Our county education authority is tendering for apparatus to teach thrust and pressure in secondary schools. We need an enclosed bottle rocket test stand that fires a captive, water-filled soda bottle indoors and records its thrust.

1. Quantity: 100 stands a year, all alike.
2. Bottles: 0.5 to 2 L, up to 110 mm across and 373 mm long, PCO 1881 neck (28 mm thread, 2.7 mm pitch), with up to 2 kg of water.
3. Pressure: shots at up to 6 bar. Charged parts must hold 7 bar, and pressure must not rise past that.
4. Measurement: thrust and pressure, at least 500 readings a second each. The thrust path must take 600 N.
5. Use: a pupil loads the bottle; the stand then adapts to its length, fills and fires on command. The class must see the shot.
6. Safety: no filling with the door open and no powered opening under pressure. After a stop or loss of current, the bottle must empty its pressure within 10 s.
7. If a damaged 2 L bottle bursts at 7 bar, the pieces must stay inside. The stand may be damaged.
8. Water: keep 4 L between emptyings, and drain to a 13 mm hose.
9. Size with the door shut: at most 400 mm wide, 450 mm deep and 1,500 mm high. Mass: at most 30 kg.
10. It stands free on the floor. Striking the stop control with 150 N, or tugging a supply line, must not tip it.
11. Supplies in the rooms: 6 bar air in 6 mm tube, 24 V and 60 W on a 5.5 x 2.5 mm plug, and USB-C.
12. A school technician must be able to change the door's window with hand tools.
13. The maker will be a small light-engineering shop. It can't carry dedicated moulds or dies, and assembles by hand.

# The design

## What one shot does to the stand

I choose a 9 mm nozzle throat, 63.6 mm² in area. Thrust at 6 bar is about 2 × 63.6 × 0.6 = 76 N, far below the 600 N that the path must take. Closed at 7 bar, the throat pushes on its plug with 63.6 × 0.7 = 45 N.

A burst is the hard case. The chamber holds 0.25 × 0.25 × 0.864 m = 54 L, so a 2 L bottle at 7 bar raises it by about 7 × 2 / 54 = 0.26 bar, or 26 kPa, before anything vents or gives.

The stand is tall and light. At an estimated 25 kg, a sideways push at the top tips it at 245 N × 165 / 1,322 = 31 N. So the stop button sits on the roof and is pressed downward, inside the feet. Air, power and USB enter 44 to 75 mm above the floor, where a tug slides the stand instead of tipping it. Even 400 mm of width and 30 kg would only raise the 31 N to 294 × 200 / 1,322 = 44 N. Only a wall strap can catch the top, and as the brief wants the stand free, the authority must agree to one before release.

## Upright, with the cell above the bottle

| Choice | Alternative | Why it loses |
|---|---|---|
| Bottle upright, mouth down | Lying down | Bottle and release together take about 500 mm, against 450 allowed, and a part-filled bottle can leave its mouth dry |
| Load cell over the base | Cell under the coupling | It would also weigh the release, its hoses and the jet striking the catch cone |
| Two screws beside the bottle | One screw behind it | At least 79 mm of offset puts 600 × 0.079 = 47 N m into a guide |
| Fixture tilts 25° for loading | Lift the bottle straight out | The nozzle needs 38 mm of lift; the raised carriage leaves 14. More travel means a taller tower and lifting a full bottle inside it |

The frame is 30 mm slotted profile: four posts and 18 rails. A sump lies below, the glazed chamber above it, and belt and control board on an upper deck away from the water.

## Following the bottle's length

The carriage moves 251 mm down and 12 mm up, which suits bottles from about 124 to 375 mm long; a longer one couldn't swing out under the raised cup. Two Tr12 x 2 screws, 200 mm apart, carry it. One belt turns both, so they stay in step.

At 1.5 A a phase the motor can give 0.34 N m. Through 2:1 and a 2 mm lead at 23 % efficiency, that is 2π × 0.68 × 0.23 / 0.002 = 490 N; I rate it at 250 N. It only moves the carriage, about 13 N. With the door open, 490 N could crush a hand, so I set the driver to 0.3 A, which leaves about 490 × 0.3 / 1.5 = 98 N. That this still moves the carriage surely, and the squeeze that remains, must be measured. At that efficiency the screws lock themselves, so thrust needs no brake.

Thrust pulls each screw upward against a thrust bearing at its foot. The screw is therefore stretched and can't buckle: 300 N on an M8 tail of 36.6 mm² is 8 MPa. The upper bearings only guide.

The cell is bolted to the carriage plate 53 mm off centre, so the plate sees 300 N × 153 mm = 45.9 N m there. Even with both countersinks counted as cut right through, 21 × 12 mm remains, at 91 MPa. 6061-T6 yields at about 240.

The cup stands 2 mm above the bottle. The locked nozzle can rise 3 mm, so a charged bottle bears on the cup and isn't jammed between cup and coupling.

## Opening a 9 mm throat at once

A valve in the jet would throttle it. Instead a plug with an O-ring closes the throat from below and is pulled 39 mm down, ending 26 mm under the nozzle at rest. The same yoke carries a sleeve over three balls that lock the nozzle in place until the shot.

A spring holds the yoke up. Its rate is 70,000 × 2⁴ / (8 × 19³ × 36) = 0.57 N/mm, which gives 71 N fitted and 94 N at full stroke. The plug and about 5 N of weight need 50 N.

A solenoid pulling 94 N over 39 mm would be large for a 60 W supply. A 20 mm air cylinder with an 8 mm rod pulls 264 mm² × 0.6 = 158 N. A throttle at its port limits the speed, and a rubber buffer ends the stroke.

## Keeping a burst inside

The chamber's wall panes are 4 mm polycarbonate, lapped 8 mm into the slots. The back pane has no middle rail, so 26 cross pins hold its edges behind the slots' lips. Sixteen slots in the upper deck let air out upward. The door's pane lies behind its 8 mm frame, so pressure presses it on. Bending alone would put 0.026 × 250² × 6 / (8 × 4²) = 76 MPa into the back pane, past polycarbonate's yield of about 60, so it will bow and drag at its pins. That pull, and the side panes' grip in their slots, must be worked out for twice the load, and thickness, lap or pins increased to suit.

The door is a weak spot too. At 26 kPa, about 5 kN acts on it, and the single bolt takes 5 × 124.5 / 224.5 = 2.8 kN. The striker's foot starts to yield at 215 MPa × 138 mm³ / 15 mm = 2.0 kN. The latch stile, held only near mid-height, is far past yield on this static sum. Two more latching points near the stile's ends, linked to the bolt, must share the load. The middle one then takes about 2.8 × 5 / 8 = 1.75 kN, but the stile there still bends with 2,800 × 834 / 32 = 73 N m: 280 MPa on the 261 mm³ left beside the handle's screw. As a sudden burst can double both, frame, hinges and striker must be made for twice the static load. A burst test must then prove containment.

## Water, air and current

Over the sump floor, 250 × 250 × 84 mm lies below the lowest vent: 5.2 L. A ball valve drains it.

Air feeds a manifold with fill valve, fire valve, sensor, pressure switch and 6.3 bar relief valve. Dumped water has its own 8 mm line to a vent valve that opens without current, so none of it passes the manifold.

Door switch and bolt contact in series feed the relay for filling. The pressure switch lets the door bolt draw only below 0.3 bar. The supply hose and both supply leads run up the hinge post's outer slot under a cover strip.

## Made without moulds or dies

| Pieces | Material | Process | What it asks of the shape |
|---|---|---|---|
| Posts, rails | 6063-T6 | Sawn profile | Square cuts, few holes |
| Panes, floor, roof | Polycarbonate, 3 and 4 mm | Routed | Flat, rounded inside corners |
| Decks | 5052, 4 mm | Laser-cut | Holes countersunk or tapped afterwards |
| Door frame | 6061, 8 mm | Laser-cut, milled | One plate, no corner joints |
| Striker | 304, 6 mm | Laser-cut, bent | One bend |
| Carriage plate, yoke, manifold | 6061-T6 | Milled | Flat faces, holes square to them |
| Cup, nozzle, sleeve, funnel | 6061-T6 | Turned | Round, any holes added in a jig |
| Coupling, plug | 303 | Turned | Round; stainless because wet and wearing |
| Spring; its seat | 304; acetal | Coiled; turned | Plain forms |
| Belt guard, hood, shroud, inlet box | PA12 | Powder printed | Walls of 2 to 4 mm |

Cell, motor, screws, valves, cylinder, lock and hinges are bought.

## Built in rings

Each ring of rails is built round its plate and slid down the posts, with panes between. The release is built on the bench and goes in with the chamber deck. Carriage and screws follow, then the upper ring, belt, guard and roof, and last the feet and door. Thirteen M3 screws and the handle's two, which also hold the striker, free the door's pane.

## Check against the brief

| Need | Verdict |
|---|---|
| Bottle range | Met for length, neck and width (110 mm in the cup's 116 mm mouth); centring of 0.5 L bases to be tested |
| 7 bar | A relief valve set to 7 bar would overshoot it. This one is set to 6.3 bar, which the usual 10 % takes to 6.3 × 1.1 = 6.9; its overshoot, its tightness at 6 bar and the parts' strength to be tested |
| 500 readings/s | The 16-bit converter is laid out for 1,000 on each channel; to be tested with the software |
| 600 N | Plate and screws hold. Rail joints grip by friction: to be tested. The 60 kg cell reaches full scale at 589 N and has an overload stop |
| Automatic shot, visible | Visible: met, through a window of 186 × 789 mm that spans the whole bottle. The automatic sequence is to be tested with its software |
| Interlocks | Filling: met by circuit. Powered opening: barred above 0.3 bar, but missed below it; the emergency key can draw the bolt before pressure is gone. Before the bolt draws, the controller therefore opens the throat for 3 s and closes it again: 0.3 bar drives out at most 0.46 L of water, in about 2 s. That hangs on software and on the supply's air, so a finer switch must still be found, which feels the bottle once the plug is back in the throat and only then frees the bolt. The key needs a cover that cuts the current when its first screw is loosened and takes over 10 s to undo, so that the bottle empties first |
| Empty in 10 s | Estimated 5 s with 0.7 L of water at 6 bar, but over 10 s with 1.3 L: probably missed for fuller bottles. Plug bore, water line and vent valve must widen until any filling up to 2 kg passes; the throat may have to grow with them, and then so must the spring that holds its plug |
| Burst | Not met yet: door and striker will bend, and the panes' hold isn't shown. To be tested once changed |
| 4 L, 13 mm hose | Met: 5.2 L |
| Size | Met: 344 × 368 × 1,322 mm, against 400 × 450 × 1,500 |
| 30 kg | 25 kg estimated; to be weighed |
| Tipping | Met for a straight blow on the stop and for level pulls on the lines. Missed for a blow 15° off straight: 150 × sin 15° × 1.322 = 51 N m, against the 50 that weight and blow hold. An upward pull of 245 × 165 / 331 = 122 N on a line, or a 31 N push at the top, still tips it; the wall strap must cover all three |
| Supplies, 60 W | Inlets match: met. Bolt and valves take 36 W, and a wider vent valve will need more; full duty to be tested |
| Window change | Met |
| 100 a year, no moulds or dies | No made piece needs a mould or die of its own; labour not costed, so whether the shop can build 100 a year must be worked out from its hours per stand |

A shot uses only 13 % of the cell's range. That is the price of the 600 N path.

The model that follows doesn't yet have the added latching points and stronger door, panes shown to hold in a burst, the wider way for emptying, the finer switch, the key's cover or a wall strap. All of them protect pupils or staff, so I can't release the stand until they are built and tested.

design.py (build123d, millimetres) builds the pieces and their assembly, and ends with product, the parts list, where each made piece names the folder of its shop programs. Its other words: bodies: what moves as one, the first standing still; joins: how the copies of a body hold; joints: a tree, each at 0 in the pose drawn; after: joints that move first; holds_by: the pair that keeps a setting, or hand, or load; stops: copies that meet at the end of a range; couples: gears, screws, belts and cables; followers: pushed along until they touch; springs: their two ends; cables: drawn only; order: each copy with the way it comes from, and how far; show: about six seconds of the product at work; comes_out: pulls right out; pushed: stays until it is moved on; carries: the load of its use; yearly: how many are made in a year; spec: the ratings, loads, sizes and flows of such a product; drives: what moves each axis; tools: tool points with their payload; unit: two parts of one bought reducer or screw. Part 1 of 5:

FILE: design.py
"""Enclosed bottle rocket test stand: a glazed profile tower with a load cell carriage over a ball-lock release."""
import math

from build123d import *


UP, DOWN = (Align.CENTER, Align.CENTER, Align.MIN), (Align.CENTER, Align.CENTER, Align.MAX)
X, Y, Z = Vector(1, 0, 0), Vector(0, 1, 0), Vector(0, 0, 1)

# Threads
PITCH = {3: 0.5, 4: 0.7, 5: 0.8, 6: 1, 8: 1.25}
TAP_DRILL = {3: 2.5, 4: 3.3, 5: 4.2, 6: 5, 8: 6.8}
CLEAR = {3: 3.4, 4: 4.5, 5: 5.5, 6: 6.6, 8: 9}
SINK = 2.24  # ISO 10642 head, in thread diameters
G18, G18_PITCH, G18_DRILL, G18_DEPTH, G18_HOLE = 9.73, 0.907, 8.8, 8, 10  # G1/8 air ports
LEAD_IN, DEBURR = 0.4, 0.3
G14, G14_PITCH, G14_DEPTH = 13.157, 1.337, 9  # G1/4 ports of the vent valve
G12_PITCH = 1.814  # G1/2 drain

# Profile 30 x 30, slot 8
PROFILE, PROFILE_R, POST_R = 30, 2, 26
SLOT, SLOT_LIP, SLOT_WIDE, SLOT_WAIST, SLOT_DEEP, SLOT_FLOOR = 8.2, 2.1, 16.5, 5.5, 9, 4.8  # takes the hammer nuts and connectors of series 30
CORE, CORNER_VOID, PROFILE_WALL, WEB_RUN = TAP_DRILL[8], 4, 1.4, 5.2
VOID_AT = PROFILE / 2 - PROFILE_WALL - CORNER_VOID / 2
POST_HOLLOW = [(-13.2, 13.2), (-13, 6.8), (-11.6, 1.9), (-9.6, -2.1), (-7, -5.4), (-5, -3.4), (-6, -1), (-6, 1.6), (-4.6, 3.6), (-10, 9), (-10, 13.2)]  # walls of 1.6

# Tower
SPAN, FRAME_Z, POST_L, CAP_T, CAP_PIN = 250, 63, 1245, 5, 8
INNER, HALF, OUTER = SPAN / 2, (SPAN + PROFILE) / 2, SPAN / 2 + PROFILE
SUMP_Z, DECK_Z, MID_Z, UPPER_Z, TOP_Z = 78, 325, 854, 1193, 1293  # middles of the rails
RINGS = (SUMP_Z, DECK_Z, UPPER_Z, TOP_Z)
FRONT, RIGHT, BACK, LEFT = 0, 90, 180, 270
SIDES = (FRONT, RIGHT, BACK, LEFT)
CONNECTOR_LEG, CONNECTOR_T, CONNECTOR_UNDER, CONNECTOR_NECK, CONNECTOR_W, CONNECTOR_AT, GRUB_L = 22, 5, 0.6, 7.8, 12, 14, 8  # corner connectors inside the slots
FOOT_D, FOOT_RIM, FOOT_H, FOOT_TOP, FOOT_SOCKET, FOOT_HEX_Z, FOOT_STUD, FOOT_NUT_Z, FOOT_TAP = 50, 6, 22, 20, 16, 34, 50, 44, 26  # the lock nuts stand run down; they go up against the posts once the stand is level

# Panes and decks, held in the slots by a rubber channel
PANE_T, SUMP_T, PANE_LAP, WALL_LAP = 4, 3, 6, 8
PANE_NOTCH, NOTCH_GAP, NOTCH_R = 26, 0.5, 3
GASKET_W, GASKET_GRIP, GASKET_THIN, GASKET_BACK, GASKET_FOOT, GASKET_LIP = 8.8, 2.5, 5.6, 7, 2, 1
SUMP_H, SIDE_H, UPPER_H, BACK_H = (b - a - PROFILE for a, b in ((SUMP_Z, DECK_Z), (DECK_Z, MID_Z), (MID_Z, UPPER_Z), (DECK_Z, UPPER_Z)))
PANE_PIN, PANE_PIN_L, PANE_PIN_DEEP, PANE_PIN_PITCH, PANE_PIN_COUNT = 3, 14, 3.8, 50, 13  # cross pins behind the slots' lips keep the tall back pane in the posts when a bottle bursts
PANE_PIN_HOLE, GASKET_PIN_HOLE = 3.1, 2.5  # the pins lie loose in the pane, and the channel grips them
PANE_PINS = [(s * (INNER + PANE_PIN_DEEP), (k - (PANE_PIN_COUNT - 1) / 2) * PANE_PIN_PITCH) for s in (-1, 1) for k in range(PANE_PIN_COUNT)]
VENT_D, VENT_PITCH, VENT_LOW, VENT_HIGH = 14, 42, -30, 50
PANE_VENTS = [(0, VENT_HIGH), *((k * VENT_PITCH, VENT_LOW) for k in range(3))]
BEAD, WALL_BEAD, BEAD_H = 4, 3, 85
DRAIN_HOLE, DRAIN_FLANGE, DRAIN_FLANGE_T, DRAIN_OUTLET_L, DRAIN_WAY = 21.5, 30, 1, 23, 14  # flush with the floor
DRAIN_WASHER, DRAIN_SQUEEZE, DRAIN_NUT_D = 1.5, 0.3, 36  # the washer seals under the flange, on the wet side
DRAIN_REBATE = DRAIN_FLANGE_T + DRAIN_WASHER - DRAIN_SQUEEZE
DRAIN_X, DRAIN_FLOOR_Y = -20, -30  # the outlet in the floor
DRAIN_Y, DRAIN_Z, DRAIN_ELBOW_D, DRAIN_ELBOW_L, DRAIN_GRIP, BARB_D, BARB_L, BARB_NUT_L = 118, 44, 27, 22, 9, 13, 25, 13  # the valve lies under the rear rail
DRAIN_D, DRAIN_BORE, DRAIN_L, DRAIN_DEEP, DRAIN_MALE, DRAIN_AF = 20.955, 10, 48, 11, 10.5, 25  # G1/2 ball valve
DRAIN_BALL, DRAIN_STEM, DRAIN_H, DRAIN_REACH = 14, 5, 30, 26
DECK_T = PANE_T
DECK_TOP, UPPER_TOP = DECK_Z + DECK_T / 2, UPPER_Z + DECK_T / 2
UPPER_UNDER = UPPER_TOP - PANE_T
RELIEF_SLOT, RELIEF_SLOTS = (26, 6), [(s * 106, y) for s in (-1, 1) for y in range(-112, -27, 12)]  # the chamber's air leaves upward, through the upper deck
FUNNEL_D, FUNNEL_FLANGE, FUNNEL_MOUTH, FUNNEL_CONE, FUNNEL_L, FUNNEL_NECK, FUNNEL_PCD = 72, 6, 48, 20, 34, 27, 60
TUBE_D, TUBE_WALL, TUBE_Z, TUBE_SOCKET = 21, 1.5, 134, 12  # funnel and tube stand on the bottle's axis
FUNNEL_Z = DECK_TOP - DECK_T - FUNNEL_L
TUBE_L = FUNNEL_Z + TUBE_SOCKET - TUBE_Z

# Door
DOOR_GAP, STILE_W, DOOR_FOOT_H, DOOR_R, BOLT_X = 2, 30, 15, 2, 109
DOOR_T, DOOR_PANE_IN = 8, 2  # the frame is one plate, and the pane lies on its back, so that a burst presses the pane onto it
DOOR_W, DOOR_H = SPAN - 2 * DOOR_GAP, BACK_H - 2 * DOOR_GAP
DOOR_Z, DOOR_BACK, DOOR_INSIDE = (DECK_Z + UPPER_Z) / 2, DOOR_T - OUTER, DOOR_T + PANE_T - OUTER  # its middle, and the backs of frame and pane
WINDOW_W, WINDOW_H, WINDOW_DROP = DOOR_W - 2 * STILE_W, DOOR_H - STILE_W - DOOR_FOOT_H, (STILE_W - DOOR_FOOT_H) / 2
PANE_SCREW_PITCH, PANE_SCREW_TAP, PANE_SCREW_DRILLED = 130, 6, 7
PANE_SCREW_HOLE, PANE_BOLT_HOLE, PANE_WASHER = 5, 7, (9, 3.2, 0.8)  # wide holes let the pane grow
HINGE_ZS, HINGE_H, HINGE_LEAF, HINGE_T, HINGE_ROWS, KNUCKLE_D, HINGE_PIN = (414, 932), 50, 25, 6, 32, 11, 5
HINGE_X, HINGE_Y, HINGE_REACH, DOOR_OPEN = (HALF + BOLT_X) / 2, -OUTER - HINGE_T, (HALF - BOLT_X) / 2, 180
HANDLE_Z, HANDLE_L, HANDLE_W, HANDLE_OUT, HANDLE_GRIP, HANDLE_BAR, HANDLE_HOLES, HANDLE_SEAT = 705, 114, 20, 42, 74, 10, 92, 4
HANDLE_POCKET = (15, 13)
HINGE_BOLT_ZS = [z + s * HINGE_ROWS / 2 for z in HINGE_ZS for s in (-1, 1)]
HANDLE_BOLT_ZS = [HANDLE_Z + s * HANDLE_HOLES / 2 for s in (-1, 1)]
SEAL_RIB, SEAL_LIP, SEAL_BEAD, SEAL_PRESS, SEAL_STOP = 8, 0.8, 1.2, 0.6, 5  # the lip presses on the door with 2 N in all
STRIKER_T, STRIKER_BEND, STRIKER_L, STRIKER_SIDES, STRIKER_Z = 6, 9, 120, (-15, 13), 766  # the handle's screws hold it; its sides are measured from the bolt
TONGUE_REACH, TONGUE_ROOT, TONGUE_TAPER, TONGUE_R, TONGUE_GAP = 46, 16, 6, 8, 2
LOCK_X, LOCK_Y, LOCK_SIZE, LOCK_BOLT, LOCK_THROW, LOCK_EYE = -100, -107, (34, 26, 46), 10, 12, (12.5, 11)
STRIKER_TOP = STRIKER_Z + STRIKER_T / 2
LOCK_Z = STRIKER_TOP + TONGUE_GAP
LOCK_EAR, LOCK_PLATE, LOCK_PLATE_Y = (4, 16, 66), (8, 50, 126), -103
LOCK_PLATE_Z = MID_Z + PROFILE / 2 - LOCK_PLATE[2] / 2
LOCK_SCREWS = [(LOCK_Y + (LOCK_SIZE[1] + LOCK_EAR[1]) / 2, LOCK_Z + z) for z in (-12, 36)]
PLATE_SCREWS = [(y, MID_Z) for y in (-115, -85)]
UNLOCK_AT, UNLOCK_HOLE = (LOCK_Y, LOCK_Z + LOCK_SIZE[2] / 2), 7  # a 4 mm key through the left pane draws the bolt without current
HEEL_D, HEEL_SEAT, HEEL_L = 8, 7.98, 18  # a pin in the lock plate bears on the post when a burst pulls at the door
HEEL_AT = (HEEL_D / 2 - INNER, STRIKER_Z)
REED_Y, REED_Z, REED_SIZE, REED_HOLES = -117, 832, (6, 16, 24), 16
MAGNET_D, MAGNET_L, MAGNET_HOLE, MAGNET_Z = 10, 10, 12, REED_Z + 9  # the magnet faces one blade of the reed
REED_SCREWS = [(REED_Y + 3, REED_Z + s * REED_HOLES / 2) for s in (-1, 1)]

# Cable bracket, at the top of the rear left post
BRACKET_X, BRACKET_Z, BRACKET_W, BRACKET_H, BRACKET_T, BRACKET_OUT, BRACKET_ARM_H, BRACKET_R, BRACKET_RIB = -130, 1160, 11, 34, 3, 21, 14, 3, 2
BRACKET_EYE, BRACKET_EYE_OUT, BRACKET_SLIT = (7, 9), 10, 2.4  # the leads snap in from the side
BRACKET_HOLES, BRACKET_PILOT, BRACKET_PILOT_DEEP, TAPPING_D, TAPPING_L = 24, 2.3, 8, 2.9, 9.5  # its screws cut their threads in the two walls of the post's corner
BRACKET_SCREWS = [(VOID_AT - HALF, BRACKET_Z + s * BRACKET_HOLES / 2) for s in (-1, 1)]

# Carriage
AXIS_Y, SCREW_X = 10, 100  # the bottle's axis, and the screws beside it
SCREW_D, LEAD, THREAD_DEEP, JOURNAL = 12, 2, 1.25, 8  # Tr12 x 2
BEARING_D, BEARING_W, BEARING_RING, THRUST_D, THRUST_W = 22, 7, 12.5, 19, 7  # 608 and F8-19
BEARING_SEAT, THRUST_ROOM = BEARING_D - 0.01, THRUST_D + 0.6  # the radial bearing alone centres the screw
BLOCK_Z, BLOCK_H, BLOCK_W, BLOCK_T, BLOCK_NOSE, BLOCK_HOLES, BLOCK_COUNTERBORE, BLOCK_SINK = 863, 24, 64, 30, 17, 46, 11, 12
BLOCK_WEB, BLOCK_EYE, BLOCK_RECESS, BLOCK_SEAT = 3, 14, 25, 3
COLLAR_D, COLLAR_H, COLLAR_BOSS = 26, 6, 1
SCREW_Z, SCREW_L, SCREW_TAIL, SCREW_HEAD, TAIL_THREAD = BLOCK_Z + COLLAR_H, 320, 34, 38, 12
HEAD_FLAT, HEAD_FLAT_L = 0.5, 21  # for the set screws of pulley and knob
HOUSING_D, HOUSING_FLANGE, HOUSING_T, HOUSING_LIP, HOUSING_EYE, HOUSING_PCD = 28, 44, 3, 2, 17, 35.5
NUT_Z, NUT_D, NUT_L, NUT_FLANGE, NUT_FLANGE_T, NUT_PILOT, NUT_PILOT_H, NUT_PCD, GREASE_Z, GREASE_WAY = 1120, 30, 35, 48, 10, 20, 3, 39, 23, 240
BEAM_Z, BEAM_L, BEAM_W, BEAM_T = NUT_Z + NUT_L + NUT_FLANGE_T, 248, NUT_FLANGE, 12
CELL_SIZE, CELL_HOLES, SPACER_L, SPACER_T, OVERLOAD_X, OVERLOAD_GAP = (130, 30, 22), (106, 15), 24, 2, 60, 0.5
CELL_Z, CELL_LEAD_X = BEAM_Z - SPACER_T - CELL_SIZE[2], -40
CUP_D, CUP_H, CUP_MOUTH, CUP_FLOOR, CUP_DEEP, CUP_SMALL, CUP_STEP, CUP_SINK = 136, 19, 116, 94, 10, 52, 3, 12
CUP_Z = CELL_Z - SPACER_T - CUP_H
SHROUD_D, SHROUD_H, SHROUD_BOSS_D, SHROUD_BOSS, SHROUD_SCREW_Z, SHROUD_WAYS = 144, 41, 11, 1, 8, range(30, 360, 45)  # it stands on the cup, keeps spray off the load cell and touches nothing else
SHROUD_PLAY, SHROUD_TAP, SHROUD_NOTCH, SHROUD_NOTCH_X = 0.4, 7.5, (52, 20), -22  # the cell's lead leaves by the notch at the back
CARRIAGE_RANGE = [SCREW_Z - NUT_Z, SCREW_Z + SCREW_L - BEAM_Z - BEAM_T]
BELT_PITCH, BELT_W, MOTOR_TEETH, SCREW_TEETH, CROSS_BELT = 2, 6, 20, 40, 610  # one GT2 belt runs from the motor round both screws
IDLER_X, IDLER_Y, IDLER_D, IDLER_RING, IDLER_BORE, IDLER_W = -58, 37, 26, 15.1, 10, 8  # a 6000 bearing on the belt's back
IDLER_POST_D, IDLER_POST_H, IDLER_POST_L = 14, 4.5, 12
PULLEY_L, PULLEY_HUB, PULLEY_Z = 16, 7, UPPER_TOP + HOUSING_T + 1  # hubs up, so that the belt lies low on the deck
MOTOR_X, MOTOR_Y, MOTOR_S, MOTOR_L, MOTOR_HOLES, MOTOR_PILOT, MOTOR_SHAFT, MOTOR_SLIDE = -72, 95, 42.3, 48, 31, 22, 24, 3  # NEMA 17
GUARD_H, GUARD_WALL, GUARD_R, GUARD_PLAY, GUARD_WELL, GUARD_EYE = 17.5, 2, 19, 0.4, 17, 21  # the belt's guard reaches down to the deck all round
GUARD_DOME_D, MOTOR_DOME_H, SCREW_DOME_H = 25, 24, 35
KNOB_D, KNOB_H, KNOB_FLANGE, KNOB_FLANGE_T, KNOB_Z = 24, 17, 30, 3, PULLEY_Z + PULLEY_L  # it turns the screws by hand, without current
KNOB_BORE_L, KNOB_SCREW_Z, KNOB_SCREW_L = 13, 6, 8
GUARD_BRANCH = [(-40, AXIS_Y + GUARD_R, 3), (-50, 119, 6), (-95, 119, 6), (-SCREW_X - GUARD_R, 22, 20)]  # round the idler and the motor
GUARD_SCREWS = [(-70, -15), (70, -15), (84, 35), (-109, 88)]
HOME_AT, HOME_L, HOME_OUT = (8, AXIS_Y), 16, 1.2  # it sees a screw of magnetic stainless steel in the carriage 1 before the end stop

# Bottle, with a PCO 1881 neck
MOUTH_Z, BOTTLE_D, BOTTLE_L, BOTTLE_R, BOTTLE_WALL = 755, 110, 373, 16, 0.5  # the cup is set 2 over its base, so that the bottle can grow
NECK_THREAD, NECK_PITCH, NECK_BORE, NECK_D, NECK_BEAD, NECK_RING = 28, 2.7, 21.7, 25, 28, 33
THREAD_ZS, BEAD_ZS, NECK_RING_ZS = (1.5, 8.5), (9.6, 11.2), (15.2, 17)  # from the lip; the thread with its lead-in and run-out
SHOULDER = [(NECK_D / 2, 27), (27, 47), (43, 81), (52, 112), (BOTTLE_D / 2, 150)]

# Swinging fixture
STAND_X, STAND_L, STAND_TAP, PIVOT_Z, TILT = 77, 152, 22, 465, 25
BUSH_D, BUSH_L, BUSH_FLANGE, PIVOT_D, PIVOT_L, PIVOT_THREAD, PIVOT_TAP = 10, 15, 1, 8, 40, 11, 16
PIVOT_HEAD_D, PIVOT_HEAD_H = 13, 2.5
DISCS, DISC_D, DISC_BORE, DISC_T, DISC_H, PIVOT_WASHER = 4, 16, 8.2, 0.6, 0.75, 1.6  # disc springs B 16, 1.05 high when free: 370 N a side, and 2.2 N m of friction in all
PLATE_Z, PLATE_T, PLATE_WEB, PLATE_FRONT, PLATE_SHOULDER, PLATE_BACK, PLATE_TAIL, PLATE_RIM = 453, 25, 10, -29, 35, 85, 86, 10
PLATE_W, PLATE_TOP = 2 * (STAND_X - PROFILE / 2 - BUSH_FLANGE), PLATE_Z + PLATE_T
PIVOT_SINK = PIVOT_L - PROFILE - 2 * BUSH_FLANGE - PIVOT_WASHER - DISCS * DISC_H
PIN_D, PIN_SEAT, PIN_L, PIN_IN, PIN_SCREW_X, PIN_SCREW_L = 8, 7.98, 45, 17, 50, 6
PIN_Y = (PROFILE + PIN_D) / 2 / math.cos(math.radians(TILT))  # the pins lie on the short posts at full tilt
REST_AT, REST_D, REST_L, REST_TAP = (32, 74), 16, 129, 18
COLUMN_D, COLUMN_BORE, COLUMN_L, COLUMN_SLOT, COLUMN_SLOT_L, SPIGOT_D, SPIGOT_SCREW = 48, 40, 162, 16, 79, 39.7, 8
COLUMN_SLIT, COLUMN_SLIT_L = 10, 94  # up its front, so that two screws draw it tight onto the base's spigot
BASE_D, BASE_H, BASE_SPIGOT = 50, 25, 82
BASE_BORE, BASE_PILOT, BASE_PILOT_H, BASE_WALL, BASE_MOUTH_L, BASE_CONE, BASE_PCD = 26, 30, 3, 2, 54, 15, 40
COLUMN_Z = PLATE_TOP + BASE_H
SINK_UNDER = 0.6  # countersunk heads lie this far under the column's round face

# Release
STROKE, THROAT, NIPPLE_D, NIPPLE_PLAY, FIT = 39, 9, 20, 0.2, 0.1  # the plug ends three throats under the nozzle
YOKE_Z, YOKE_T, YOKE_D, YOKE_SPOKE, YOKE_HUB, YOKE_PLAY, YOKE_R = 629, 20, 62, 9, 14, 0.4, 3
YOKE_BOSS, DUMP_BOSS, YOKE_BOSS_W, YOKE_LUG_W, AIR_WAY, AIR_WAY_Z = 58, 36, 16, 22, 5, 8.2  # air comes in on the right, and water is dumped on the left
SLEEVE_Z, SLEEVE_D, SLEEVE_L, SLEEVE_SKIRT, SLEEVE_LAND, SLEEVE_MOUTH, SLEEVE_TOP, SLEEVE_PCD = YOKE_Z + YOKE_T, 60, 106, 60, 68, 36.6, 42, 54.2
SLEEVE_ACCESS, GRIP_AT = 10, 46
COUPLING_L, COUPLING_SPIGOT, COUPLING_FLANGE, COUPLING_D, COUPLING_GUIDE, COUPLING_TAPER, BUFFER_T = 87, 16, 3, 33, 36, 5, 2
BREATH_D, BREATH_Z = 8, 688  # holes that keep the room under the nozzle at the chamber's pressure
BALL_D, BALL_HOLE, BALL_Z, BALL_EYE, BALL_SEAT, BALL_WAYS = 8, 8.2, 714, 7.2, 5.9, (90, 210, 330)
BALL_R, BALL_TRAVEL = (COUPLING_D - BALL_D) / 2, (SLEEVE_MOUTH - COUPLING_D) / 2
NOZZLE_Z, NOZZLE_L, NOZZLE_D, NOZZLE_SEAT, NOZZLE_RELIEF, NOZZLE_GROOVE, MOUTH_GASKET_T = 698, 70, 33, 54.5, 28.6, 16.8, 3
NOZZLE_THREAD, GROOVE_FLOOR = (58.5, 65.5), (-4.6, 2)  # locked, the nozzle can rise 3: the charged bottle leans on the cup, and is never jammed under it
NIPPLE_L = SLEEVE_Z + COUPLING_L - NOZZLE_Z
PLUG_L, PLUG_STUD, PLUG_HUB, PLUG_HUB_H, PLUG_FLATS, PLUG_RING_Z, PLUG_BORE, PLUG_TIP = 62, 9, 12, 6, 10, 57, 4.5, 3
RING_BORE, RING_CORD, RING_GROOVE, RING_ROOT = 6.5, 1.5, 2, 6.7  # the ring is stretched 3 % and squeezed 23 %
CYLINDER_Y, CYLINDER_Z, CYLINDER_STROKE, CYLINDER_CAP, CAP_L, PISTON_L, NOSE_D, NOSE_L, NOSE_HOLE = 58, PLATE_TOP - PLATE_WEB, 40, 13.5, 16, 28, 22, 20, 22.5  # ISO 6432, 20 x 40
CYLINDER_L, CYLINDER_OUT = 2 * CAP_L + PISTON_L + CYLINDER_STROKE, STROKE + 0.5
PORT_ZS = (-CAP_L / 2, CAP_L / 2 - CYLINDER_L)
PULL_AF, PULL_L, PULL_TAP = 13, 91, 18
SEAT_D, SEAT_T, SEAT_PILOT, SEAT_H, SEAT_BORE = 22, 2, 16, 5, 8.4
SPRING_Z, SPRING_D, SPRING_WIRE, SPRING_COILS, SPRING_FREE = CYLINDER_Z + NOSE_L + SEAT_T, 21, 2, 36, 265  # 71 to 94 N, round the pull rod: in line with the cylinder and out of the jet
SPRING_L = YOKE_Z - SPRING_Z

# Vent valve, on the chamber deck
VENT_AT, VENT_SIZE, VENT_SEAT, VENT_COIL_D, VENT_COIL_L, CHECK_H, CHECK_STUD, DUMP_HOSE_D = (55, 108), (22, 22, 40), 5, 28, 30, 9, 12, 8

# Upper deck: air and electrics
MANIFOLD_X, MANIFOLD_Y, MANIFOLD_SIZE, GALLERY_Z, GALLERY_Y, GALLERY_BORE, GALLERY_D = 12, 66, (66, 55, 32), 21, 37, 6, 4
FIRE_X, SWITCH_X, SENSOR_X, EXHAUST_Y, OUTLET_Y, EXHAUST_TAP = 10, 33, 55, 10.5, 19.5, 7.5
MANIFOLD_SCREWS, MANIFOLD_SINK, RELIEF_HOLE = [(24, 48), (44, 20)], 6, 15
OUTLETS = [(FIRE_X, OUTLET_Y), (SENSOR_X, GALLERY_Y)]  # to the cylinder and to the bottle
VALVE_THREAD, VALVE_TAP, VALVE_ROOM, VALVE_WAY, VALVE_L, COIL_D = 12, 7.5, 13, 3, 33, 20  # M12 x 1 cartridge cavities
FILL_LANDS, FIRE_LANDS, RING_LEAD = [(7, 18.5)], [(9, 21.5), (7, 28.5)], 0.5  # their reamed bores (diameter, depth)
OUTLET_HOLE, HOSE_D, CABLE_D = 17, 6, 3
GLAND_AT, GLAND_D, GROMMET_HOLE, GROMMET_BORE, GROMMET_LIP = (-12, 88), 16, 16, 8, 1.5  # the leads' plugs pass these holes; gland and grommets are split, and close round the leads
MOTOR_GROMMET, LOCK_GROMMET, VENT_GROMMET = GROMMETS = (-38, 113), (-112, 112), (92, 112)
PANEL_X, PANEL_Y, PANEL_W, PANEL_H, PANEL_FOOT, PANEL_T, PANEL_R, PANEL_HOLE_Z = 118, 72, 40, 46, 24, 2, 4, 30
SWITCH_HOLE, STOP_H = 16.2, 27
PANEL_SCREWS = [(-16, y) for y in (-13, 13)]
BUTTONS = {"stop": (-98, -75), "jog": (-72, -33)}  # on the roof, over the handle: a palm strikes the stop downward, which can't tip the stand
BOARD_Y, BOARD_SIZE, BOARD_LIFT = -67, (140, 62, 1.6), 3
BOARD_HOLES = [(x, y) for x in (-65, 0, 65) for y in (-26, 13)]
SOCKETS = {"lock": -60, "door": -48.5, "motor": -37, "fill": -25.5, "cell": -14, "home": 0, "fire": 10, "empty": 18.5, "pressure": 28, "vent": 37, "key": 45.5, "supply": 55.5}  # along the back edge
SIDE_SOCKETS = {"stop": -12, "jog": 1}  # along the left edge
HOOD_SIZE, HOOD_WALL, HOOD_R, HOOD_LUG, HOOD_LUG_T, HOOD_NOTCH = (152, 78, 23), 2, 4, 12, 3, 4.5
HOOD_SLOPE, HOOD_VENT, HOOD_VENT_Z = (15, 7), (9, 2), 8
HOOD_SCREWS = [(sx * (HOOD_SIZE[0] + HOOD_LUG) / 2, y) for sx in (-1, 1) for y in (-25, 15)]
HOOD_SLOTS = [(x, 0) for x in range(-50, -20, 6)]
SOCKET_Z = BOARD_LIFT + BOARD_SIZE[2] + 3
USB_Y, USB_W, USB_H = -12.4, 17, 19

# Air, 24 V and USB come in at the base, behind the hinge post, and run up its outer slot
INLET_DEEP, INLET_WALL, INLET_NOSE, INLET_RAMP, INLET_LUG, INLET_X = 24, 3, 5, 26, 14, 11
INLET_FRONT, INLET_BACK, INLET_HIGH, INLET_LOW, INLET_CHIN, INLET_KNEE = -8, 125, 57, -46, 6, 95  # from where the slots of post and sump rail would cross
INLET_SHED_Y, INLET_SHED = 45, (14, 4)  # from there back its top slopes away from the rail, and sheds drips
INLET_HOLES = {"air": (-34, 14.4), "supply": (-17.5, 12.4), "usb": (-3, 12.4)}
INLET_SCREWS = [(0, -8), (INLET_BACK + 8, 0)]
UNION_D, UNION_AF, UNION_IN, UNION_OUT, USB_CABLE_D = 14, 17, 18, 14, 3.5
JACK_PIN, JACK_MOUTH, JACK_DEEP, JACK_FLANGE, JACK_FLANGE_H, JACK_NECK, JACK_FLATS, JACK_LEN = 2.45, 6.3, 10, 13.8, 2, 12, 11, 14  # takes a 5.5 x 2.5 barrel plug
JACK_PANEL, JACK_NUT, JACK_NUT_H, JACK_TAG, JACK_TAGS = 2, 14, 4.3, (2.2, 0.4, 4.5), [(0, 0), (0, -4), (0, 4)]
USB_MOUTH, USB_DEEP = (8.34, 2.56), 6.2  # takes a USB-C plug
COVER_W, COVER_T, COVER_BARB, COVER_DEEP, POST_COVER_L, RAIL_COVER_L = 11, 0.8, 0.5, 2.9, 1000, 70
LEAD_DEEP, LEAD_APART = 4, 11  # the two leads lie behind the slot's lips, and the hose between them


def polar(radius, angle):
    return radius * math.cos(math.radians(angle)), radius * math.sin(math.radians(angle))


def bolt_circle(pcd, count, start):
    return [polar(pcd / 2, start + k * 360 / count) for k in range(count)]


def at(point, way, along=None):
    """The place at a point whose z points that way: out of the face, for a hole or a screw."""
    return Plane(point, x_dir=along, z_dir=way).location


def half_section(points):
    """The outline (radius, z) of a round piece."""
    with BuildSketch(Plane.XZ) as section:
        Polygon(*points, align=None)
    return section.sketch


def rounded_polygon(corners):
    """Through corners (x, y, radius)."""
    with BuildSketch() as outline:
        Polygon(*[c[:2] for c in corners], align=None)
        for x, y, radius in corners:
            if radius:
                fillet(outline.vertices().sort_by_distance((x, y, 0))[0], radius)
    return outline.sketch


def hexagon(across_flats, z=0):
    with BuildSketch(Plane.XY.offset(z)) as section:
        RegularPolygon(across_flats / 2, 6, major_radius=False)
    return section.sketch


def drill(d, depth):
    Cylinder(d / 2, depth, align=DOWN, mode=Mode.SUBTRACT)


def seat(d, depth):
    """A bore with a lead-in."""
    drill(d, depth)
    Cone(d / 2, d / 2 + LEAD_IN, LEAD_IN, align=DOWN, mode=Mode.SUBTRACT)


def tap(size, depth):
    drill(size, depth)
    drill(TAP_DRILL[size], depth + 3 * PITCH[size])


def countersink(size, depth, under=0):
    drill(CLEAR[size], depth)
    cone = size * SINK / 2 + under
    Cone(0, cone, cone, align=DOWN, mode=Mode.SUBTRACT)


def air_port():
    drill(G18, G18_DEPTH)
    drill(G18_DRILL, G18_HOLE)


# ---------------------------------------------------------------- Tower

def profile_outline(round_corner):
    with BuildSketch() as outline:
        Rectangle(PROFILE, PROFILE)
        first, *others = outline.vertices().sort_by(Axis((0, 0, 0), (1, 1, 0)))
        fillet(others, PROFILE_R)
        fillet(outline.vertices().sort_by_distance(first.center())[0], POST_R if round_corner else PROFILE_R)
    return outline.sketch


def profile_section(round_corner=False):
    """Four slots; or two, toward +x and +y, and a round back."""
    h = PROFILE / 2
    flank = [(h, SLOT / 2, 0), (h - SLOT_LIP, SLOT / 2, 0), (h - SLOT_LIP, SLOT_WIDE / 2, 0), (h - SLOT_WAIST, SLOT_WIDE / 2, 0), (h - SLOT_WAIST - WEB_RUN, SLOT_WIDE / 2 - WEB_RUN, 0.4), (h - SLOT_DEEP, SLOT_FLOOR / 2, 0)]
    slot = rounded_polygon(flank + [(x, -y, radius) for x, y, radius in reversed(flank)])
    with BuildSketch() as section:
        add(profile_outline(round_corner))
        with PolarLocations(0, 2 if round_corner else 4, angular_range=180 if round_corner else 360):
            add(slot, mode=Mode.SUBTRACT)
        Circle(CORE / 2, mode=Mode.SUBTRACT)
        with Locations(*bolt_circle(2 * math.sqrt(2) * VOID_AT, 1 if round_corner else 4, 45)):
            RectangleRounded(CORNER_VOID, CORNER_VOID, 0.5, mode=Mode.SUBTRACT)
        if round_corner:  # a hollow on each side of the web that carries the round back
            Polygon(*POST_HOLLOW, align=None, mode=Mode.SUBTRACT)
            Polygon(*[(y, x) for x, y in reversed(POST_HOLLOW)], align=None, mode=Mode.SUBTRACT)
    return section.sketch


def make_post(round_corner):
    with BuildPart() as post:
        extrude(profile_section(round_corner), POST_L)
        chamfer(post.faces().sort_by(Axis.Z)[0].outer_wire().edges(), DEBURR)  # the lower end has no cap
        with Locations(at((0, 0, 0), -Z)):
            drill(8, FOOT_TAP)
    return post.part


def make_corner_post():
    return make_post(True)


BRACKET_PILOTS = [(PROFILE / 2, VOID_AT, z - FRAME_Z) for _, z in BRACKET_SCREWS]


def make_bracket_post():
    with BuildPart() as post:
        add(make_corner_post())
        with Locations(*[at(point, X) for point in BRACKET_PILOTS]):
            drill(BRACKET_PILOT, BRACKET_PILOT_DEEP)
    return post.part


def make_hinge_post():
    return make_post(False)


def make_rail():
    with BuildPart() as rail:
        extrude(Plane.YZ * profile_section(), INNER, both=True)
    return rail.part


def make_cap(round_corner):
    with BuildPart() as cap:
        extrude(profile_outline(round_corner), CAP_T)
        fillet(cap.edges().group_by(Axis.Z)[-1], 1)
        Cylinder(CORE / 2 + 0.045, CAP_PIN, align=DOWN)
    return cap.part


GRUB_SEATS = [at((-CONNECTOR_AT, 0, 0), Z), at((0, 0, CONNECTOR_AT), -X)]


def make_connector():
    """From the corner between a rail's top (toward -x) and a post. Two set screws lift its wings against the slots' lips."""
    back = CONNECTOR_UNDER + CONNECTOR_T
    with BuildPart() as connector:
        with BuildSketch(Plane.XZ):
            Polygon((-CONNECTOR_LEG, -back), (back, -back), (back, CONNECTOR_LEG), (CONNECTOR_UNDER, CONNECTOR_LEG), (CONNECTOR_UNDER, -CONNECTOR_UNDER), (-CONNECTOR_LEG, -CONNECTOR_UNDER), align=None)
        extrude(amount=CONNECTOR_NECK / 2, both=True)
        with BuildSketch(Plane.XZ):
            Polygon((-CONNECTOR_LEG, -back), (-0.5, -back), (-0.5, -SLOT_LIP), (-CONNECTOR_LEG, -SLOT_LIP), align=None)
            Polygon((SLOT_LIP, -back), (back, -back), (back, CONNECTOR_LEG), (SLOT_LIP, CONNECTOR_LEG), align=None)
        extrude(amount=CONNECTOR_W / 2, both=True)
        with Locations(*GRUB_SEATS):
            drill(6, SLOT_DEEP)
    return connector.part


def make_hammer_nut(size):
    with BuildPart() as nut:
        with BuildSketch(Plane.YZ):
            Polygon((-8, 0), (-8, -2.4), (-6.2, -4.2), (6.2, -4.2), (8, -2.4), (8, 0), align=None)
        extrude(amount=3.9, both=True)
        Box(7.8, 7.8, 1.6, align=UP)
        Hole(size / 2)
    return nut.part


def make_sprung_nut():
    """Its sprung ball presses on the slot's floor, so that it stays where it is put in an upright slot."""
    floor = SLOT_DEEP - SLOT_LIP
    with BuildPart() as nut:
        add(make_hammer_nut(5))
        with Locations((6.9, 0, 0)):
            Box(6, 12.4, 4.2, align=DOWN)
        with Locations((6.9, 0, 2 - floor)):
            Sphere(2)
    return nut.part


def make_foot_stud():
    root = FOOT_H - FOOT_SOCKET  # rigid in its base, so that the stand tips only over the pad's rim
    with BuildPart() as stud:
        with Locations((0, 0, root)):
            Cylinder(4, FOOT_HEX_Z + FOOT_STUD - root, align=UP)
            Cylinder(6.5, 5, align=UP)
        chamfer(stud.edges().sort_by(Axis.Z)[-1], 0.7)
        extrude(hexagon(13, FOOT_HEX_Z), -6)
    return stud.part


def make_foot_base():
    with BuildPart() as base:
        revolve(half_section([(0, 0), (FOOT_D / 2 - 1, 0), (FOOT_D / 2, 1), (FOOT_D / 2, FOOT_RIM), (FOOT_TOP / 2, FOOT_H), (0, FOOT_H)]), Axis.Z)
        add(make_foot_stud(), mode=Mode.SUBTRACT)
    return base.part


def pane_plan(height):
    """For an opening of that height; the lower corners are notched for the connectors."""
    with BuildSketch() as plan:
        Rectangle(SPAN + 2 * WALL_LAP, height + 2 * WALL_LAP)
        with Locations((-INNER, -height / 2), (INNER, -height / 2)):
            Rectangle(2 * PANE_NOTCH, 2 * PANE_NOTCH, mode=Mode.SUBTRACT)
        Rectangle(SPAN, height)
        roots = [(s * x, y) for s in (-1, 1) for x, y in ((INNER - PANE_NOTCH, -height / 2), (INNER, PANE_NOTCH - height / 2))]
        fillet([plan.vertices().sort_by_distance(root)[0] for root in roots], NOTCH_R)
    return plan.sketch


def make_pane(height, thickness=PANE_T, holes=(), d=VENT_D):
    with BuildPart() as pane:
        extrude(pane_plan(height), thickness / 2, both=True)
        if holes:
            with Locations(*holes):
                Hole(d / 2)
    return pane.part


def make_sump_pane():
    return make_pane(SUMP_H, SUMP_T)


def make_vent_pane():
    return make_pane(SUMP_H, SUMP_T, PANE_VENTS)


def make_side_pane():
    return make_pane(SIDE_H)


def make_lock_pane():
    return make_pane(SIDE_H, holes=[(-UNLOCK_AT[0], UNLOCK_AT[1] - (DECK_Z + MID_Z) / 2)], d=UNLOCK_HOLE)


def make_upper_pane():
    return make_pane(UPPER_H)


def make_back_pane():
    return make_pane(BACK_H, holes=PANE_PINS, d=PANE_PIN_HOLE)


def border(width, height, start, end):
    """A band round an opening, from start to end outside its edge."""
    with BuildSketch() as band:
        Rectangle(width + 2 * end, height + 2 * end)
        Rectangle(width + 2 * start, height + 2 * start, mode=Mode.SUBTRACT)
    return band.sketch


def over_connectors(height):
    """A channel's back is cut away there; its lips run on."""
    skin = CONNECTOR_UNDER - 0.1
    with BuildSketch() as corners:
        with Locations((-INNER, -height / 2), (INNER, -height / 2)):
            Rectangle(2 * CONNECTOR_LEG + 1, 2 * CONNECTOR_LEG + 1)
        Rectangle(SPAN + 2 * skin, height + 2 * skin, mode=Mode.SUBTRACT)
    return corners.sketch


def make_pane_gasket(height, thickness=PANE_T, pins=()):
    with BuildPart() as gasket:
        for end, width in ((GASKET_GRIP, GASKET_W), (SLOT_DEEP, GASKET_THIN)):
            extrude(border(SPAN, height, -GASKET_LIP, end), width / 2, both=True)
        extrude(pane_plan(height), thickness / 2, both=True, mode=Mode.SUBTRACT)
        extrude(over_connectors(height), GASKET_W, both=True, mode=Mode.SUBTRACT)
        if pins:
            with Locations(*pins):
                Hole(GASKET_PIN_HOLE / 2)
    return gasket.part


def make_deck_gasket():
    edge = (Align.MAX, Align.CENTER)
    with BuildPart() as gasket:
        with BuildSketch(Plane.YZ):
            for end, width in ((GASKET_GRIP, GASKET_W), (GASKET_BACK, GASKET_THIN), (SLOT_DEEP, GASKET_FOOT)):
                Rectangle(end, width, align=edge)
            Rectangle(PANE_LAP, PANE_T, align=edge, mode=Mode.SUBTRACT)
        extrude(amount=INNER, both=True)
    return gasket.part


def make_door_seal():
    """About the middle of the slots. The door's pane meets only the bead at the tip of a thin lip; a rib behind the lip takes a slam."""
    lip = -HALF - DOOR_INSIDE - SEAL_LIP
    with BuildPart() as seal:
        extrude(border(SPAN, BACK_H, 0, GASKET_GRIP), GASKET_W / 2, both=True)
        extrude(Pos(0, 0, lip) * border(SPAN, BACK_H, -SEAL_RIB, 0), -SEAL_LIP)
        extrude(Pos(0, 0, lip) * border(SPAN, BACK_H, -SEAL_RIB, SEAL_BEAD - SEAL_RIB), SEAL_LIP + SEAL_PRESS)
        extrude(Pos(0, 0, lip - 2 * SEAL_LIP) * border(SPAN, BACK_H, -SEAL_STOP, 0), -2)
        extrude(over_connectors(BACK_H), GASKET_W, both=True, mode=Mode.SUBTRACT)
    return seal.part


def deck_plan():
    """A plate that reaches into the four rails of a ring, notched for the posts."""
    reach, notch = SPAN + 2 * PANE_LAP, SPAN - 2 * NOTCH_GAP
    with BuildSketch() as plan:
        Rectangle(reach, notch)
        Rectangle(notch, reach)
        fillet(plan.vertices().sort_by_distance((0, 0, 0))[:4], NOTCH_R)
    return plan.sketch


def make_roof():
    with BuildPart() as roof:
        extrude(deck_plan(), PANE_T / 2, both=True)
        with Locations(*BUTTONS.values()):
            Hole(SWITCH_HOLE / 2)
    return roof.part


def make_floor():
    with BuildPart() as floor:
        extrude(deck_plan(), PANE_T / 2, both=True)
        with Locations((DRAIN_X, DRAIN_FLOOR_Y, PANE_T / 2)):
            drill(DRAIN_HOLE, PANE_T)
            drill(DRAIN_FLANGE + LEAD_IN, DRAIN_REBATE)
    return floor.part


def make_wall_bead():
    """On the front rail's top: along the pane's foot, up its sides to the top of the lower vents, and across the rail's ends."""
    pane, lip = SUMP_T / 2 - HALF, GASKET_W / 2 - HALF
    with BuildPart() as bead:
        for start, end, bare in ((pane, lip, GASKET_LIP), (lip, lip + 1.5, 0)):
            with BuildSketch(Plane.XZ.offset(-end)):
                with Locations((0, bare)):
                    Rectangle(SPAN - 2 * bare, BEAD_H - bare, align=(Align.CENTER, Align.MIN))
                with Locations((0, WALL_BEAD)):
                    Rectangle(SPAN - 2 * WALL_BEAD, BEAD_H, align=(Align.CENTER, Align.MIN), mode=Mode.SUBTRACT)
            extrude(amount=end - start)
        with Locations(*[(s * (INNER - WALL_BEAD / 2), lip, 0) for s in (-1, 1)]):
            Box(WALL_BEAD, BEAD - INNER - lip, WALL_BEAD, align=(Align.CENTER, Align.MIN, Align.MIN))
    return bead.part


def make_sealant():
    """From the floor's top: round the floor, up the four joints of rails and posts, and round the panes."""
    rail_top = (PROFILE - PANE_T) / 2
    with BuildPart() as bead:
        extrude(border(SPAN, SPAN, -BEAD, 0), BEAD)
        with GridLocations(SPAN - BEAD, SPAN - BEAD, 2, 2):
            Box(BEAD, BEAD, rail_top + WALL_BEAD, align=UP)
        with Locations(*[Location((0, 0, rail_top), side) for side in SIDES]):
            add(make_wall_bead())
    return bead.part


FUNNEL_SCREWS = bolt_circle(FUNNEL_PCD, 3, 90)
STANDS = [(s * STAND_X, 0) for s in (-1, 1)]


def make_chamber_deck():
    with BuildPart() as deck:
        extrude(deck_plan(), DECK_T)
        with Locations((0, AXIS_Y)):
            Hole(FUNNEL_MOUTH / 2)
        with Locations(VENT_AT):
            Hole(math.ceil(G14) / 2)
        with Locations(*STANDS):
            Hole(CLEAR[8] / 2)
        with Locations(REST_AT):
            Hole(CLEAR[6] / 2)
        with Locations(*[(x, AXIS_Y + y, DECK_T) for x, y in FUNNEL_SCREWS]):
            countersink(4, DECK_T)
    return deck.part


FUNNEL_OUTSIDE = [(FUNNEL_NECK / 2, 0), (FUNNEL_NECK / 2, FUNNEL_L - FUNNEL_CONE - 2), (FUNNEL_MOUTH / 2 - 0.5, FUNNEL_L - FUNNEL_FLANGE - 2), (FUNNEL_MOUTH / 2 - 0.5, FUNNEL_L - FUNNEL_FLANGE), (FUNNEL_D / 2, FUNNEL_L - FUNNEL_FLANGE), (FUNNEL_D / 2, FUNNEL_L)]
FUNNEL_INSIDE = [((TUBE_D + FIT) / 2 + 0.5, 0), ((TUBE_D + FIT) / 2, 0.5), ((TUBE_D + FIT) / 2, TUBE_SOCKET), (TUBE_D / 2 - TUBE_WALL, TUBE_SOCKET), (TUBE_D / 2 - TUBE_WALL, FUNNEL_L - FUNNEL_CONE), (FUNNEL_MOUTH / 2, FUNNEL_L)]


def make_funnel():
    with BuildPart() as funnel:
        revolve(half_section(FUNNEL_OUTSIDE + FUNNEL_INSIDE[::-1]), Axis.Z)
        with Locations(*[(x, y, FUNNEL_L) for x, y in FUNNEL_SCREWS]):
            drill(4, FUNNEL_FLANGE)
    return funnel.part


def make_ring(outside, bore, height):
    with BuildPart() as ring:
        Cylinder(outside / 2, height, align=UP)
        Hole(bore / 2)
    return ring.part


def make_down_tube():
    return make_ring(TUBE_D, TUBE_D - 2 * TUBE_WALL, TUBE_L)


def make_drain_outlet():
    with BuildPart() as outlet:
        Cylinder(DRAIN_FLANGE / 2, DRAIN_FLANGE_T, align=DOWN)
        Cylinder(DRAIN_D / 2, DRAIN_OUTLET_L, align=DOWN)
        Hole(DRAIN_WAY / 2)
    return outlet.part


def make_drain_nut():
    """Its flange bears on the floor outside the rebate."""
    with BuildPart() as nut:
        Cylinder(DRAIN_NUT_D / 2, 2, align=UP)
        extrude(hexagon(27), 7)
        Hole(DRAIN_D / 2)
    return nut.part


def make_drain_elbow():
    """Its sockets look up and toward +y."""
    with BuildPart() as elbow:
        Sphere(DRAIN_ELBOW_D / 2 - 1)
        mouths = [at(way * DRAIN_ELBOW_L, way) for way in (Z, Y)]
        with Locations(*mouths):
            Cylinder(DRAIN_ELBOW_D / 2 - 2, DRAIN_ELBOW_L, align=DOWN)
            Cylinder(DRAIN_ELBOW_D / 2, DRAIN_GRIP - 1, align=DOWN)
        with Locations(*mouths):
            drill(DRAIN_D, DRAIN_GRIP + 1)
            drill(DRAIN_WAY, DRAIN_ELBOW_L)
        Sphere(DRAIN_WAY / 2 + 1, mode=Mode.SUBTRACT)
    return elbow.part


DRAIN_PIPE_L = DRAIN_Y - DRAIN_FLOOR_Y - DRAIN_L / 2 - DRAIN_ELBOW_L + 2 * DRAIN_GRIP


def make_hose_tail():
    """From the mouth of its G1/2 socket."""
    barbs = [(r, BARB_NUT_L + BARB_L * k / 4) for k in (1, 2, 3) for r in (BARB_D / 2, BARB_D / 2 + 0.6)]
    with BuildPart() as tail:
        extrude(hexagon(DRAIN_AF), BARB_NUT_L)
        revolve(half_section([(0, BARB_NUT_L), (BARB_D / 2, BARB_NUT_L), *barbs, (BARB_D / 2 - 0.5, BARB_NUT_L + BARB_L), (0, BARB_NUT_L + BARB_L)]), Axis.Z)
        Hole(DRAIN_BORE / 2)
        with Locations(at((0, 0, 0), -Z)):
            drill(DRAIN_D, DRAIN_GRIP + 1)
    return tail.part

def make_drain_body():
    with BuildPart() as body:
        with BuildSketch(Plane.YZ.offset(DRAIN_MALE - DRAIN_L / 2)):
            Circle(DRAIN_AF / 2 - 0.5)
        extrude(amount=DRAIN_L - DRAIN_MALE - 1)
        with BuildSketch(Plane.YZ.offset(DRAIN_L / 2)):
            RegularPolygon(DRAIN_AF / 2, 6, major_radius=False)
        extrude(amount=-DRAIN_DEEP - 2)
        with BuildSketch(Plane.YZ.offset(DRAIN_MALE - DRAIN_L / 2)):  # a second hexagon, to screw the male end in
            RegularPolygon(DRAIN_AF / 2, 6, major_radius=False)
        extrude(amount=5)
        with BuildSketch(Plane.YZ.offset(-DRAIN_L / 2)):
            Circle(DRAIN_D / 2)
        extrude(amount=DRAIN_MALE + 1)
        chamfer(body.edges().group_by(Axis.X)[0], 0.06 * DRAIN_D)
        Cylinder(DRAIN_STEM / 2 + 2.5, 0.62 * DRAIN_H, align=UP)  # the stem's neck
        with Locations(Rotation(0, 90, 0)):
            Cylinder(DRAIN_BORE / 2, DRAIN_L, mode=Mode.SUBTRACT)
        with Locations(Location(((DRAIN_L - DRAIN_DEEP) / 2, 0, 0), (0, 90, 0))):
            Cylinder(DRAIN_D / 2, DRAIN_DEEP, mode=Mode.SUBTRACT)
        Sphere(DRAIN_BALL / 2 + 0.15, mode=Mode.SUBTRACT)
        Cylinder(DRAIN_STEM / 2 + 0.1, DRAIN_H, align=UP, mode=Mode.SUBTRACT)
    return body.part


def make_drain_handle():
    low = 0.62 * DRAIN_H + 0.3
    with BuildPart() as handle:
        Sphere(DRAIN_BALL / 2)
        Cylinder(DRAIN_STEM / 2, low + 1, align=UP)
        with Locations(Rotation(0, 90, 0)):
            Cylinder(DRAIN_BORE / 2, DRAIN_L, mode=Mode.SUBTRACT)
        with BuildSketch(Plane.XY.offset(low)):
            Circle(DRAIN_STEM / 2 + 2.5)
            SlotOverall(DRAIN_REACH, 5.5)
        extrude(amount=DRAIN_H - low)
        fillet(handle.faces().sort_by(Axis.Z)[-1].edges(), 0.8)
        with Locations((0, 0, DRAIN_H)):  # the screw that holds it on the stem
            Cylinder(2.2, 2.4, mode=Mode.SUBTRACT)
            with Locations((0, 0, -0.7)):
                Cylinder(2, 1.2)
                Box(2.6, 0.6, 1.4, mode=Mode.SUBTRACT)
    return handle.part


# ---------------------------------------------------------------- Door

HINGE_TAPS, HANDLE_BOLTS = ([(x, z - DOOR_Z) for z in zs] for x, zs in ((BOLT_X, HINGE_BOLT_ZS), (-BOLT_X, HANDLE_BOLT_ZS)))
PANE_SCREWS = [(s * BOLT_X, k * PANE_SCREW_PITCH) for s in (-1, 1) for k in range(-3, 4) if (s, k) != (-1, 0)]  # the striker holds the pane in place of that one


def door_plan():
    with BuildSketch() as plan:
        RectangleRounded(DOOR_W, DOOR_H, DOOR_R)
        with Locations((0, -WINDOW_DROP)):
            RectangleRounded(WINDOW_W, WINDOW_H, DOOR_R, mode=Mode.SUBTRACT)
    return plan.sketch


def make_door_frame():
    """Its back on z = 0. The pane's threads are blind, so that its face stays plain."""
    with BuildPart() as frame:
        extrude(door_plan(), DOOR_T)
        chamfer(frame.edges().filter_by(Axis.Z, reverse=True), LEAD_IN)
        with Locations(*[at((x, y, 0), -Z) for x, y in PANE_SCREWS]):
            drill(3, PANE_SCREW_TAP)
            drill(TAP_DRILL[3], PANE_SCREW_DRILLED)
        for points, d in ((HINGE_TAPS, 5), (HANDLE_BOLTS, CLEAR[5])):
            with Locations(*points):
                Hole(d / 2)
    return frame.part


def make_door_pane():
    with BuildPart() as pane:
        with BuildSketch():
            RectangleRounded(DOOR_W - 2 * DOOR_PANE_IN, DOOR_H - 2 * DOOR_PANE_IN, DOOR_R)
        extrude(amount=-PANE_T)
        for points, d in ((PANE_SCREWS, PANE_SCREW_HOLE), (HINGE_TAPS + HANDLE_BOLTS, PANE_BOLT_HOLE), ([(-BOLT_X, MAGNET_Z - DOOR_Z)], MAGNET_HOLE)):
            with Locations(*points):
                Hole(d / 2)
    return pane.part


def make_hinge_leaf(side):
    """About the pin. The post's leaf (side 1) has the outer knuckles and the pin, the door's the middle one."""
    middle = HINGE_H / 2
    with BuildPart() as leaf:
        with BuildSketch(Plane.XZ) as face:
            with Locations((side * HINGE_LEAF / 2, 0)):
                Rectangle(HINGE_LEAF, HINGE_H)
            fillet(face.vertices().group_by(Axis.X)[-1 if side > 0 else 0], 3)
        extrude(amount=-HINGE_T)
        Cylinder(KNUCKLE_D / 2, HINGE_H)
        if side > 0:
            Cylinder(KNUCKLE_D / 2 + 0.3, middle + 0.2, mode=Mode.SUBTRACT)
            Cylinder(HINGE_PIN / 2, HINGE_H)
        else:
            with Locations((0, 0, -middle), (0, 0, middle)):
                Cylinder(KNUCKLE_D / 2 + 0.3, middle, mode=Mode.SUBTRACT)
            Hole(HINGE_PIN / 2 + 0.05)
        with Locations(*[at((side * HINGE_REACH, 0, s * HINGE_ROWS / 2), -Y) for s in (-1, 1)]):
            countersink(5, HINGE_T)
    return leaf.part


def make_handle():
    """Stands on z = 0, along x."""
    end, grip = HANDLE_L / 2, HANDLE_GRIP / 2
    with BuildPart() as handle:
        with BuildSketch(Plane.XZ) as side:
            Polygon((-end, 0), (end, 0), (end, 12), (grip, HANDLE_OUT), (-grip, HANDLE_OUT), (-end, 12), align=None)
            RectangleRounded(HANDLE_GRIP - 2, 2 * (HANDLE_OUT - HANDLE_BAR), 8, mode=Mode.SUBTRACT)
        extrude(amount=HANDLE_W / 2, both=True)
        with Locations(*[(s * HANDLE_HOLES / 2, 0, HANDLE_OUT) for s in (-1, 1)]):
            Box(*HANDLE_POCKET, HANDLE_OUT - HANDLE_SEAT, align=DOWN, mode=Mode.SUBTRACT)
            drill(CLEAR[5], HANDLE_OUT)
    return handle.part


STRIKER_TAPS = [(z - STRIKER_TOP, -BOLT_X - LOCK_X) for z in HANDLE_BOLT_ZS]


def striker_plan(start):
    """Along the tongue, from that place. Its nose is tapered, to swing past the seal; its eye is long across the door, and the lock is set to it in its slot."""
    left, right = STRIKER_SIDES
    with BuildSketch() as plan:
        add(rounded_polygon([(start, left, DOOR_R), (TONGUE_ROOT, left, 0), (TONGUE_REACH, left + TONGUE_TAPER, TONGUE_R), (TONGUE_REACH, right, TONGUE_R), (start, right, DOOR_R)]))
        with Locations((LOCK_Y - DOOR_INSIDE, 0)):
            SlotOverall(*LOCK_EYE, rotation=90, mode=Mode.SUBTRACT)
    return plan.sketch


def make_striker():
    """An L: its foot lies on the pane at z = 0, toward -x, and its tongue's top on x = 0."""
    t = STRIKER_T
    with BuildPart() as striker:
        with BuildSketch(Plane.XZ):
            add(rounded_polygon([(-STRIKER_L, 0, 0), (0, 0, STRIKER_BEND + t), (0, TONGUE_REACH, 0), (-t, TONGUE_REACH, 0), (-t, t, STRIKER_BEND), (-STRIKER_L, t, 0)]))
        extrude(amount=TONGUE_REACH, both=True)
        extrude(Plane.ZY * striker_plan(-t), STRIKER_L, both=True, mode=Mode.INTERSECT)
        fillet(striker.edges().filter_by(Axis.Z).group_by(Axis.X)[0], DOOR_R)
        with Locations(*STRIKER_TAPS):
            Hole(5 / 2)
    return striker.part


def on_lock_plate(holes):
    return [(y - LOCK_PLATE_Y, z - LOCK_PLATE_Z) for y, z in holes]


def make_lock_plate():
    with BuildPart() as plate:
        Box(LOCK_PLATE[1], LOCK_PLATE[2], LOCK_PLATE[0], align=DOWN)
        for holes, d in ((PLATE_SCREWS, CLEAR[5]), (LOCK_SCREWS, 6), (REED_SCREWS, 3), ([UNLOCK_AT], UNLOCK_HOLE), ([HEEL_AT], HEEL_SEAT)):
            with Locations(*on_lock_plate(holes)):
                Hole(d / 2)
    return plate.part


def make_lock_body():
    with BuildPart() as body:
        Box(*LOCK_SIZE, align=UP)
        with Locations((-LOCK_SIZE[0] / 2, LOCK_SIZE[1] / 2, LOCK_SIZE[2])):
            Box(*LOCK_EAR, align=(Align.MIN, Align.MIN, Align.MAX))
        with Locations(at((0, 0, 0), -Z)):
            drill(LOCK_BOLT + 0.2, 16 + LOCK_THROW)
        with Locations(*[at((LOCK_EAR[0] - LOCK_SIZE[0] / 2, y - LOCK_Y, z - LOCK_Z), X) for y, z in LOCK_SCREWS]):
            drill(CLEAR[6], LOCK_EAR[0])
        with BuildSketch(Plane.YZ.offset(-LOCK_SIZE[0] / 2)):  # the auxiliary release's socket
            with Locations((0, UNLOCK_AT[1] - LOCK_Z)):
                RegularPolygon(KEY[5] / 2, 6, major_radius=False)
        extrude(amount=KEY[5], mode=Mode.SUBTRACT)
        with Locations((0, 0, 12)):  # the plunger's head runs in a wider room
            Cylinder(LOCK_BOLT / 2 + 2.1, 4 + LOCK_THROW, align=UP, mode=Mode.SUBTRACT)
    return body.part


def make_lock_bolt():
    with BuildPart() as bolt:
        with Locations((0, 0, 16)):
            Cylinder(LOCK_BOLT / 2, 16 + LOCK_THROW, align=DOWN)
            Cylinder(LOCK_BOLT / 2 + 2, 4, align=DOWN)
        with BuildSketch(Plane.YZ):  # the bevel on which the striker lifts it
            Polygon((-LOCK_BOLT / 2 - 0.2, -LOCK_THROW), (LOCK_BOLT / 2 - 0.5, -LOCK_THROW), (-LOCK_BOLT / 2 - 0.2, 0), align=None)
        extrude(amount=LOCK_BOLT, both=True, mode=Mode.SUBTRACT)
    return bolt.part


def make_reed_switch():
    with BuildPart() as switch:
        Box(REED_SIZE[1], REED_SIZE[2], REED_SIZE[0], align=UP)
        with Locations(*[(y - REED_Y, z - REED_Z) for y, z in REED_SCREWS]):
            Hole(CLEAR[3] / 2)
    return switch.part


def make_cable_bracket():
    """Its back lies on the post at y = 0. A rib on the pane's side stiffens its arm."""
    with BuildPart() as bracket:
        with BuildSketch(Plane.XZ):
            RectangleRounded(BRACKET_W, BRACKET_H, 1)
            with Locations(*[(x - BRACKET_X, z - BRACKET_Z) for x, z in BRACKET_SCREWS]):
                Circle(CLEAR[3] / 2, mode=Mode.SUBTRACT)
        extrude(amount=BRACKET_T)
        with BuildSketch(Plane.YZ.offset(-BRACKET_W / 2)):
            half = [(-BRACKET_T, BRACKET_H / 2 - 1), (-BRACKET_EYE_OUT, BRACKET_ARM_H / 2)]
            Polygon(*half, *[(y, -z) for y, z in reversed(half)], align=None)
        extrude(amount=BRACKET_RIB)
        with BuildSketch() as arm:
            Rectangle(BRACKET_W, BRACKET_OUT, align=(Align.CENTER, Align.MAX))
            fillet(arm.vertices().group_by(Axis.Y)[0], BRACKET_R)
            with Locations((0, -BRACKET_EYE_OUT)):
                RectangleRounded(*BRACKET_EYE, BRACKET_R, mode=Mode.SUBTRACT)
                Rectangle(BRACKET_W, BRACKET_SLIT, align=(Align.MIN, Align.CENTER), mode=Mode.SUBTRACT)
        extrude(amount=BRACKET_ARM_H / 2, both=True)
    return bracket.part
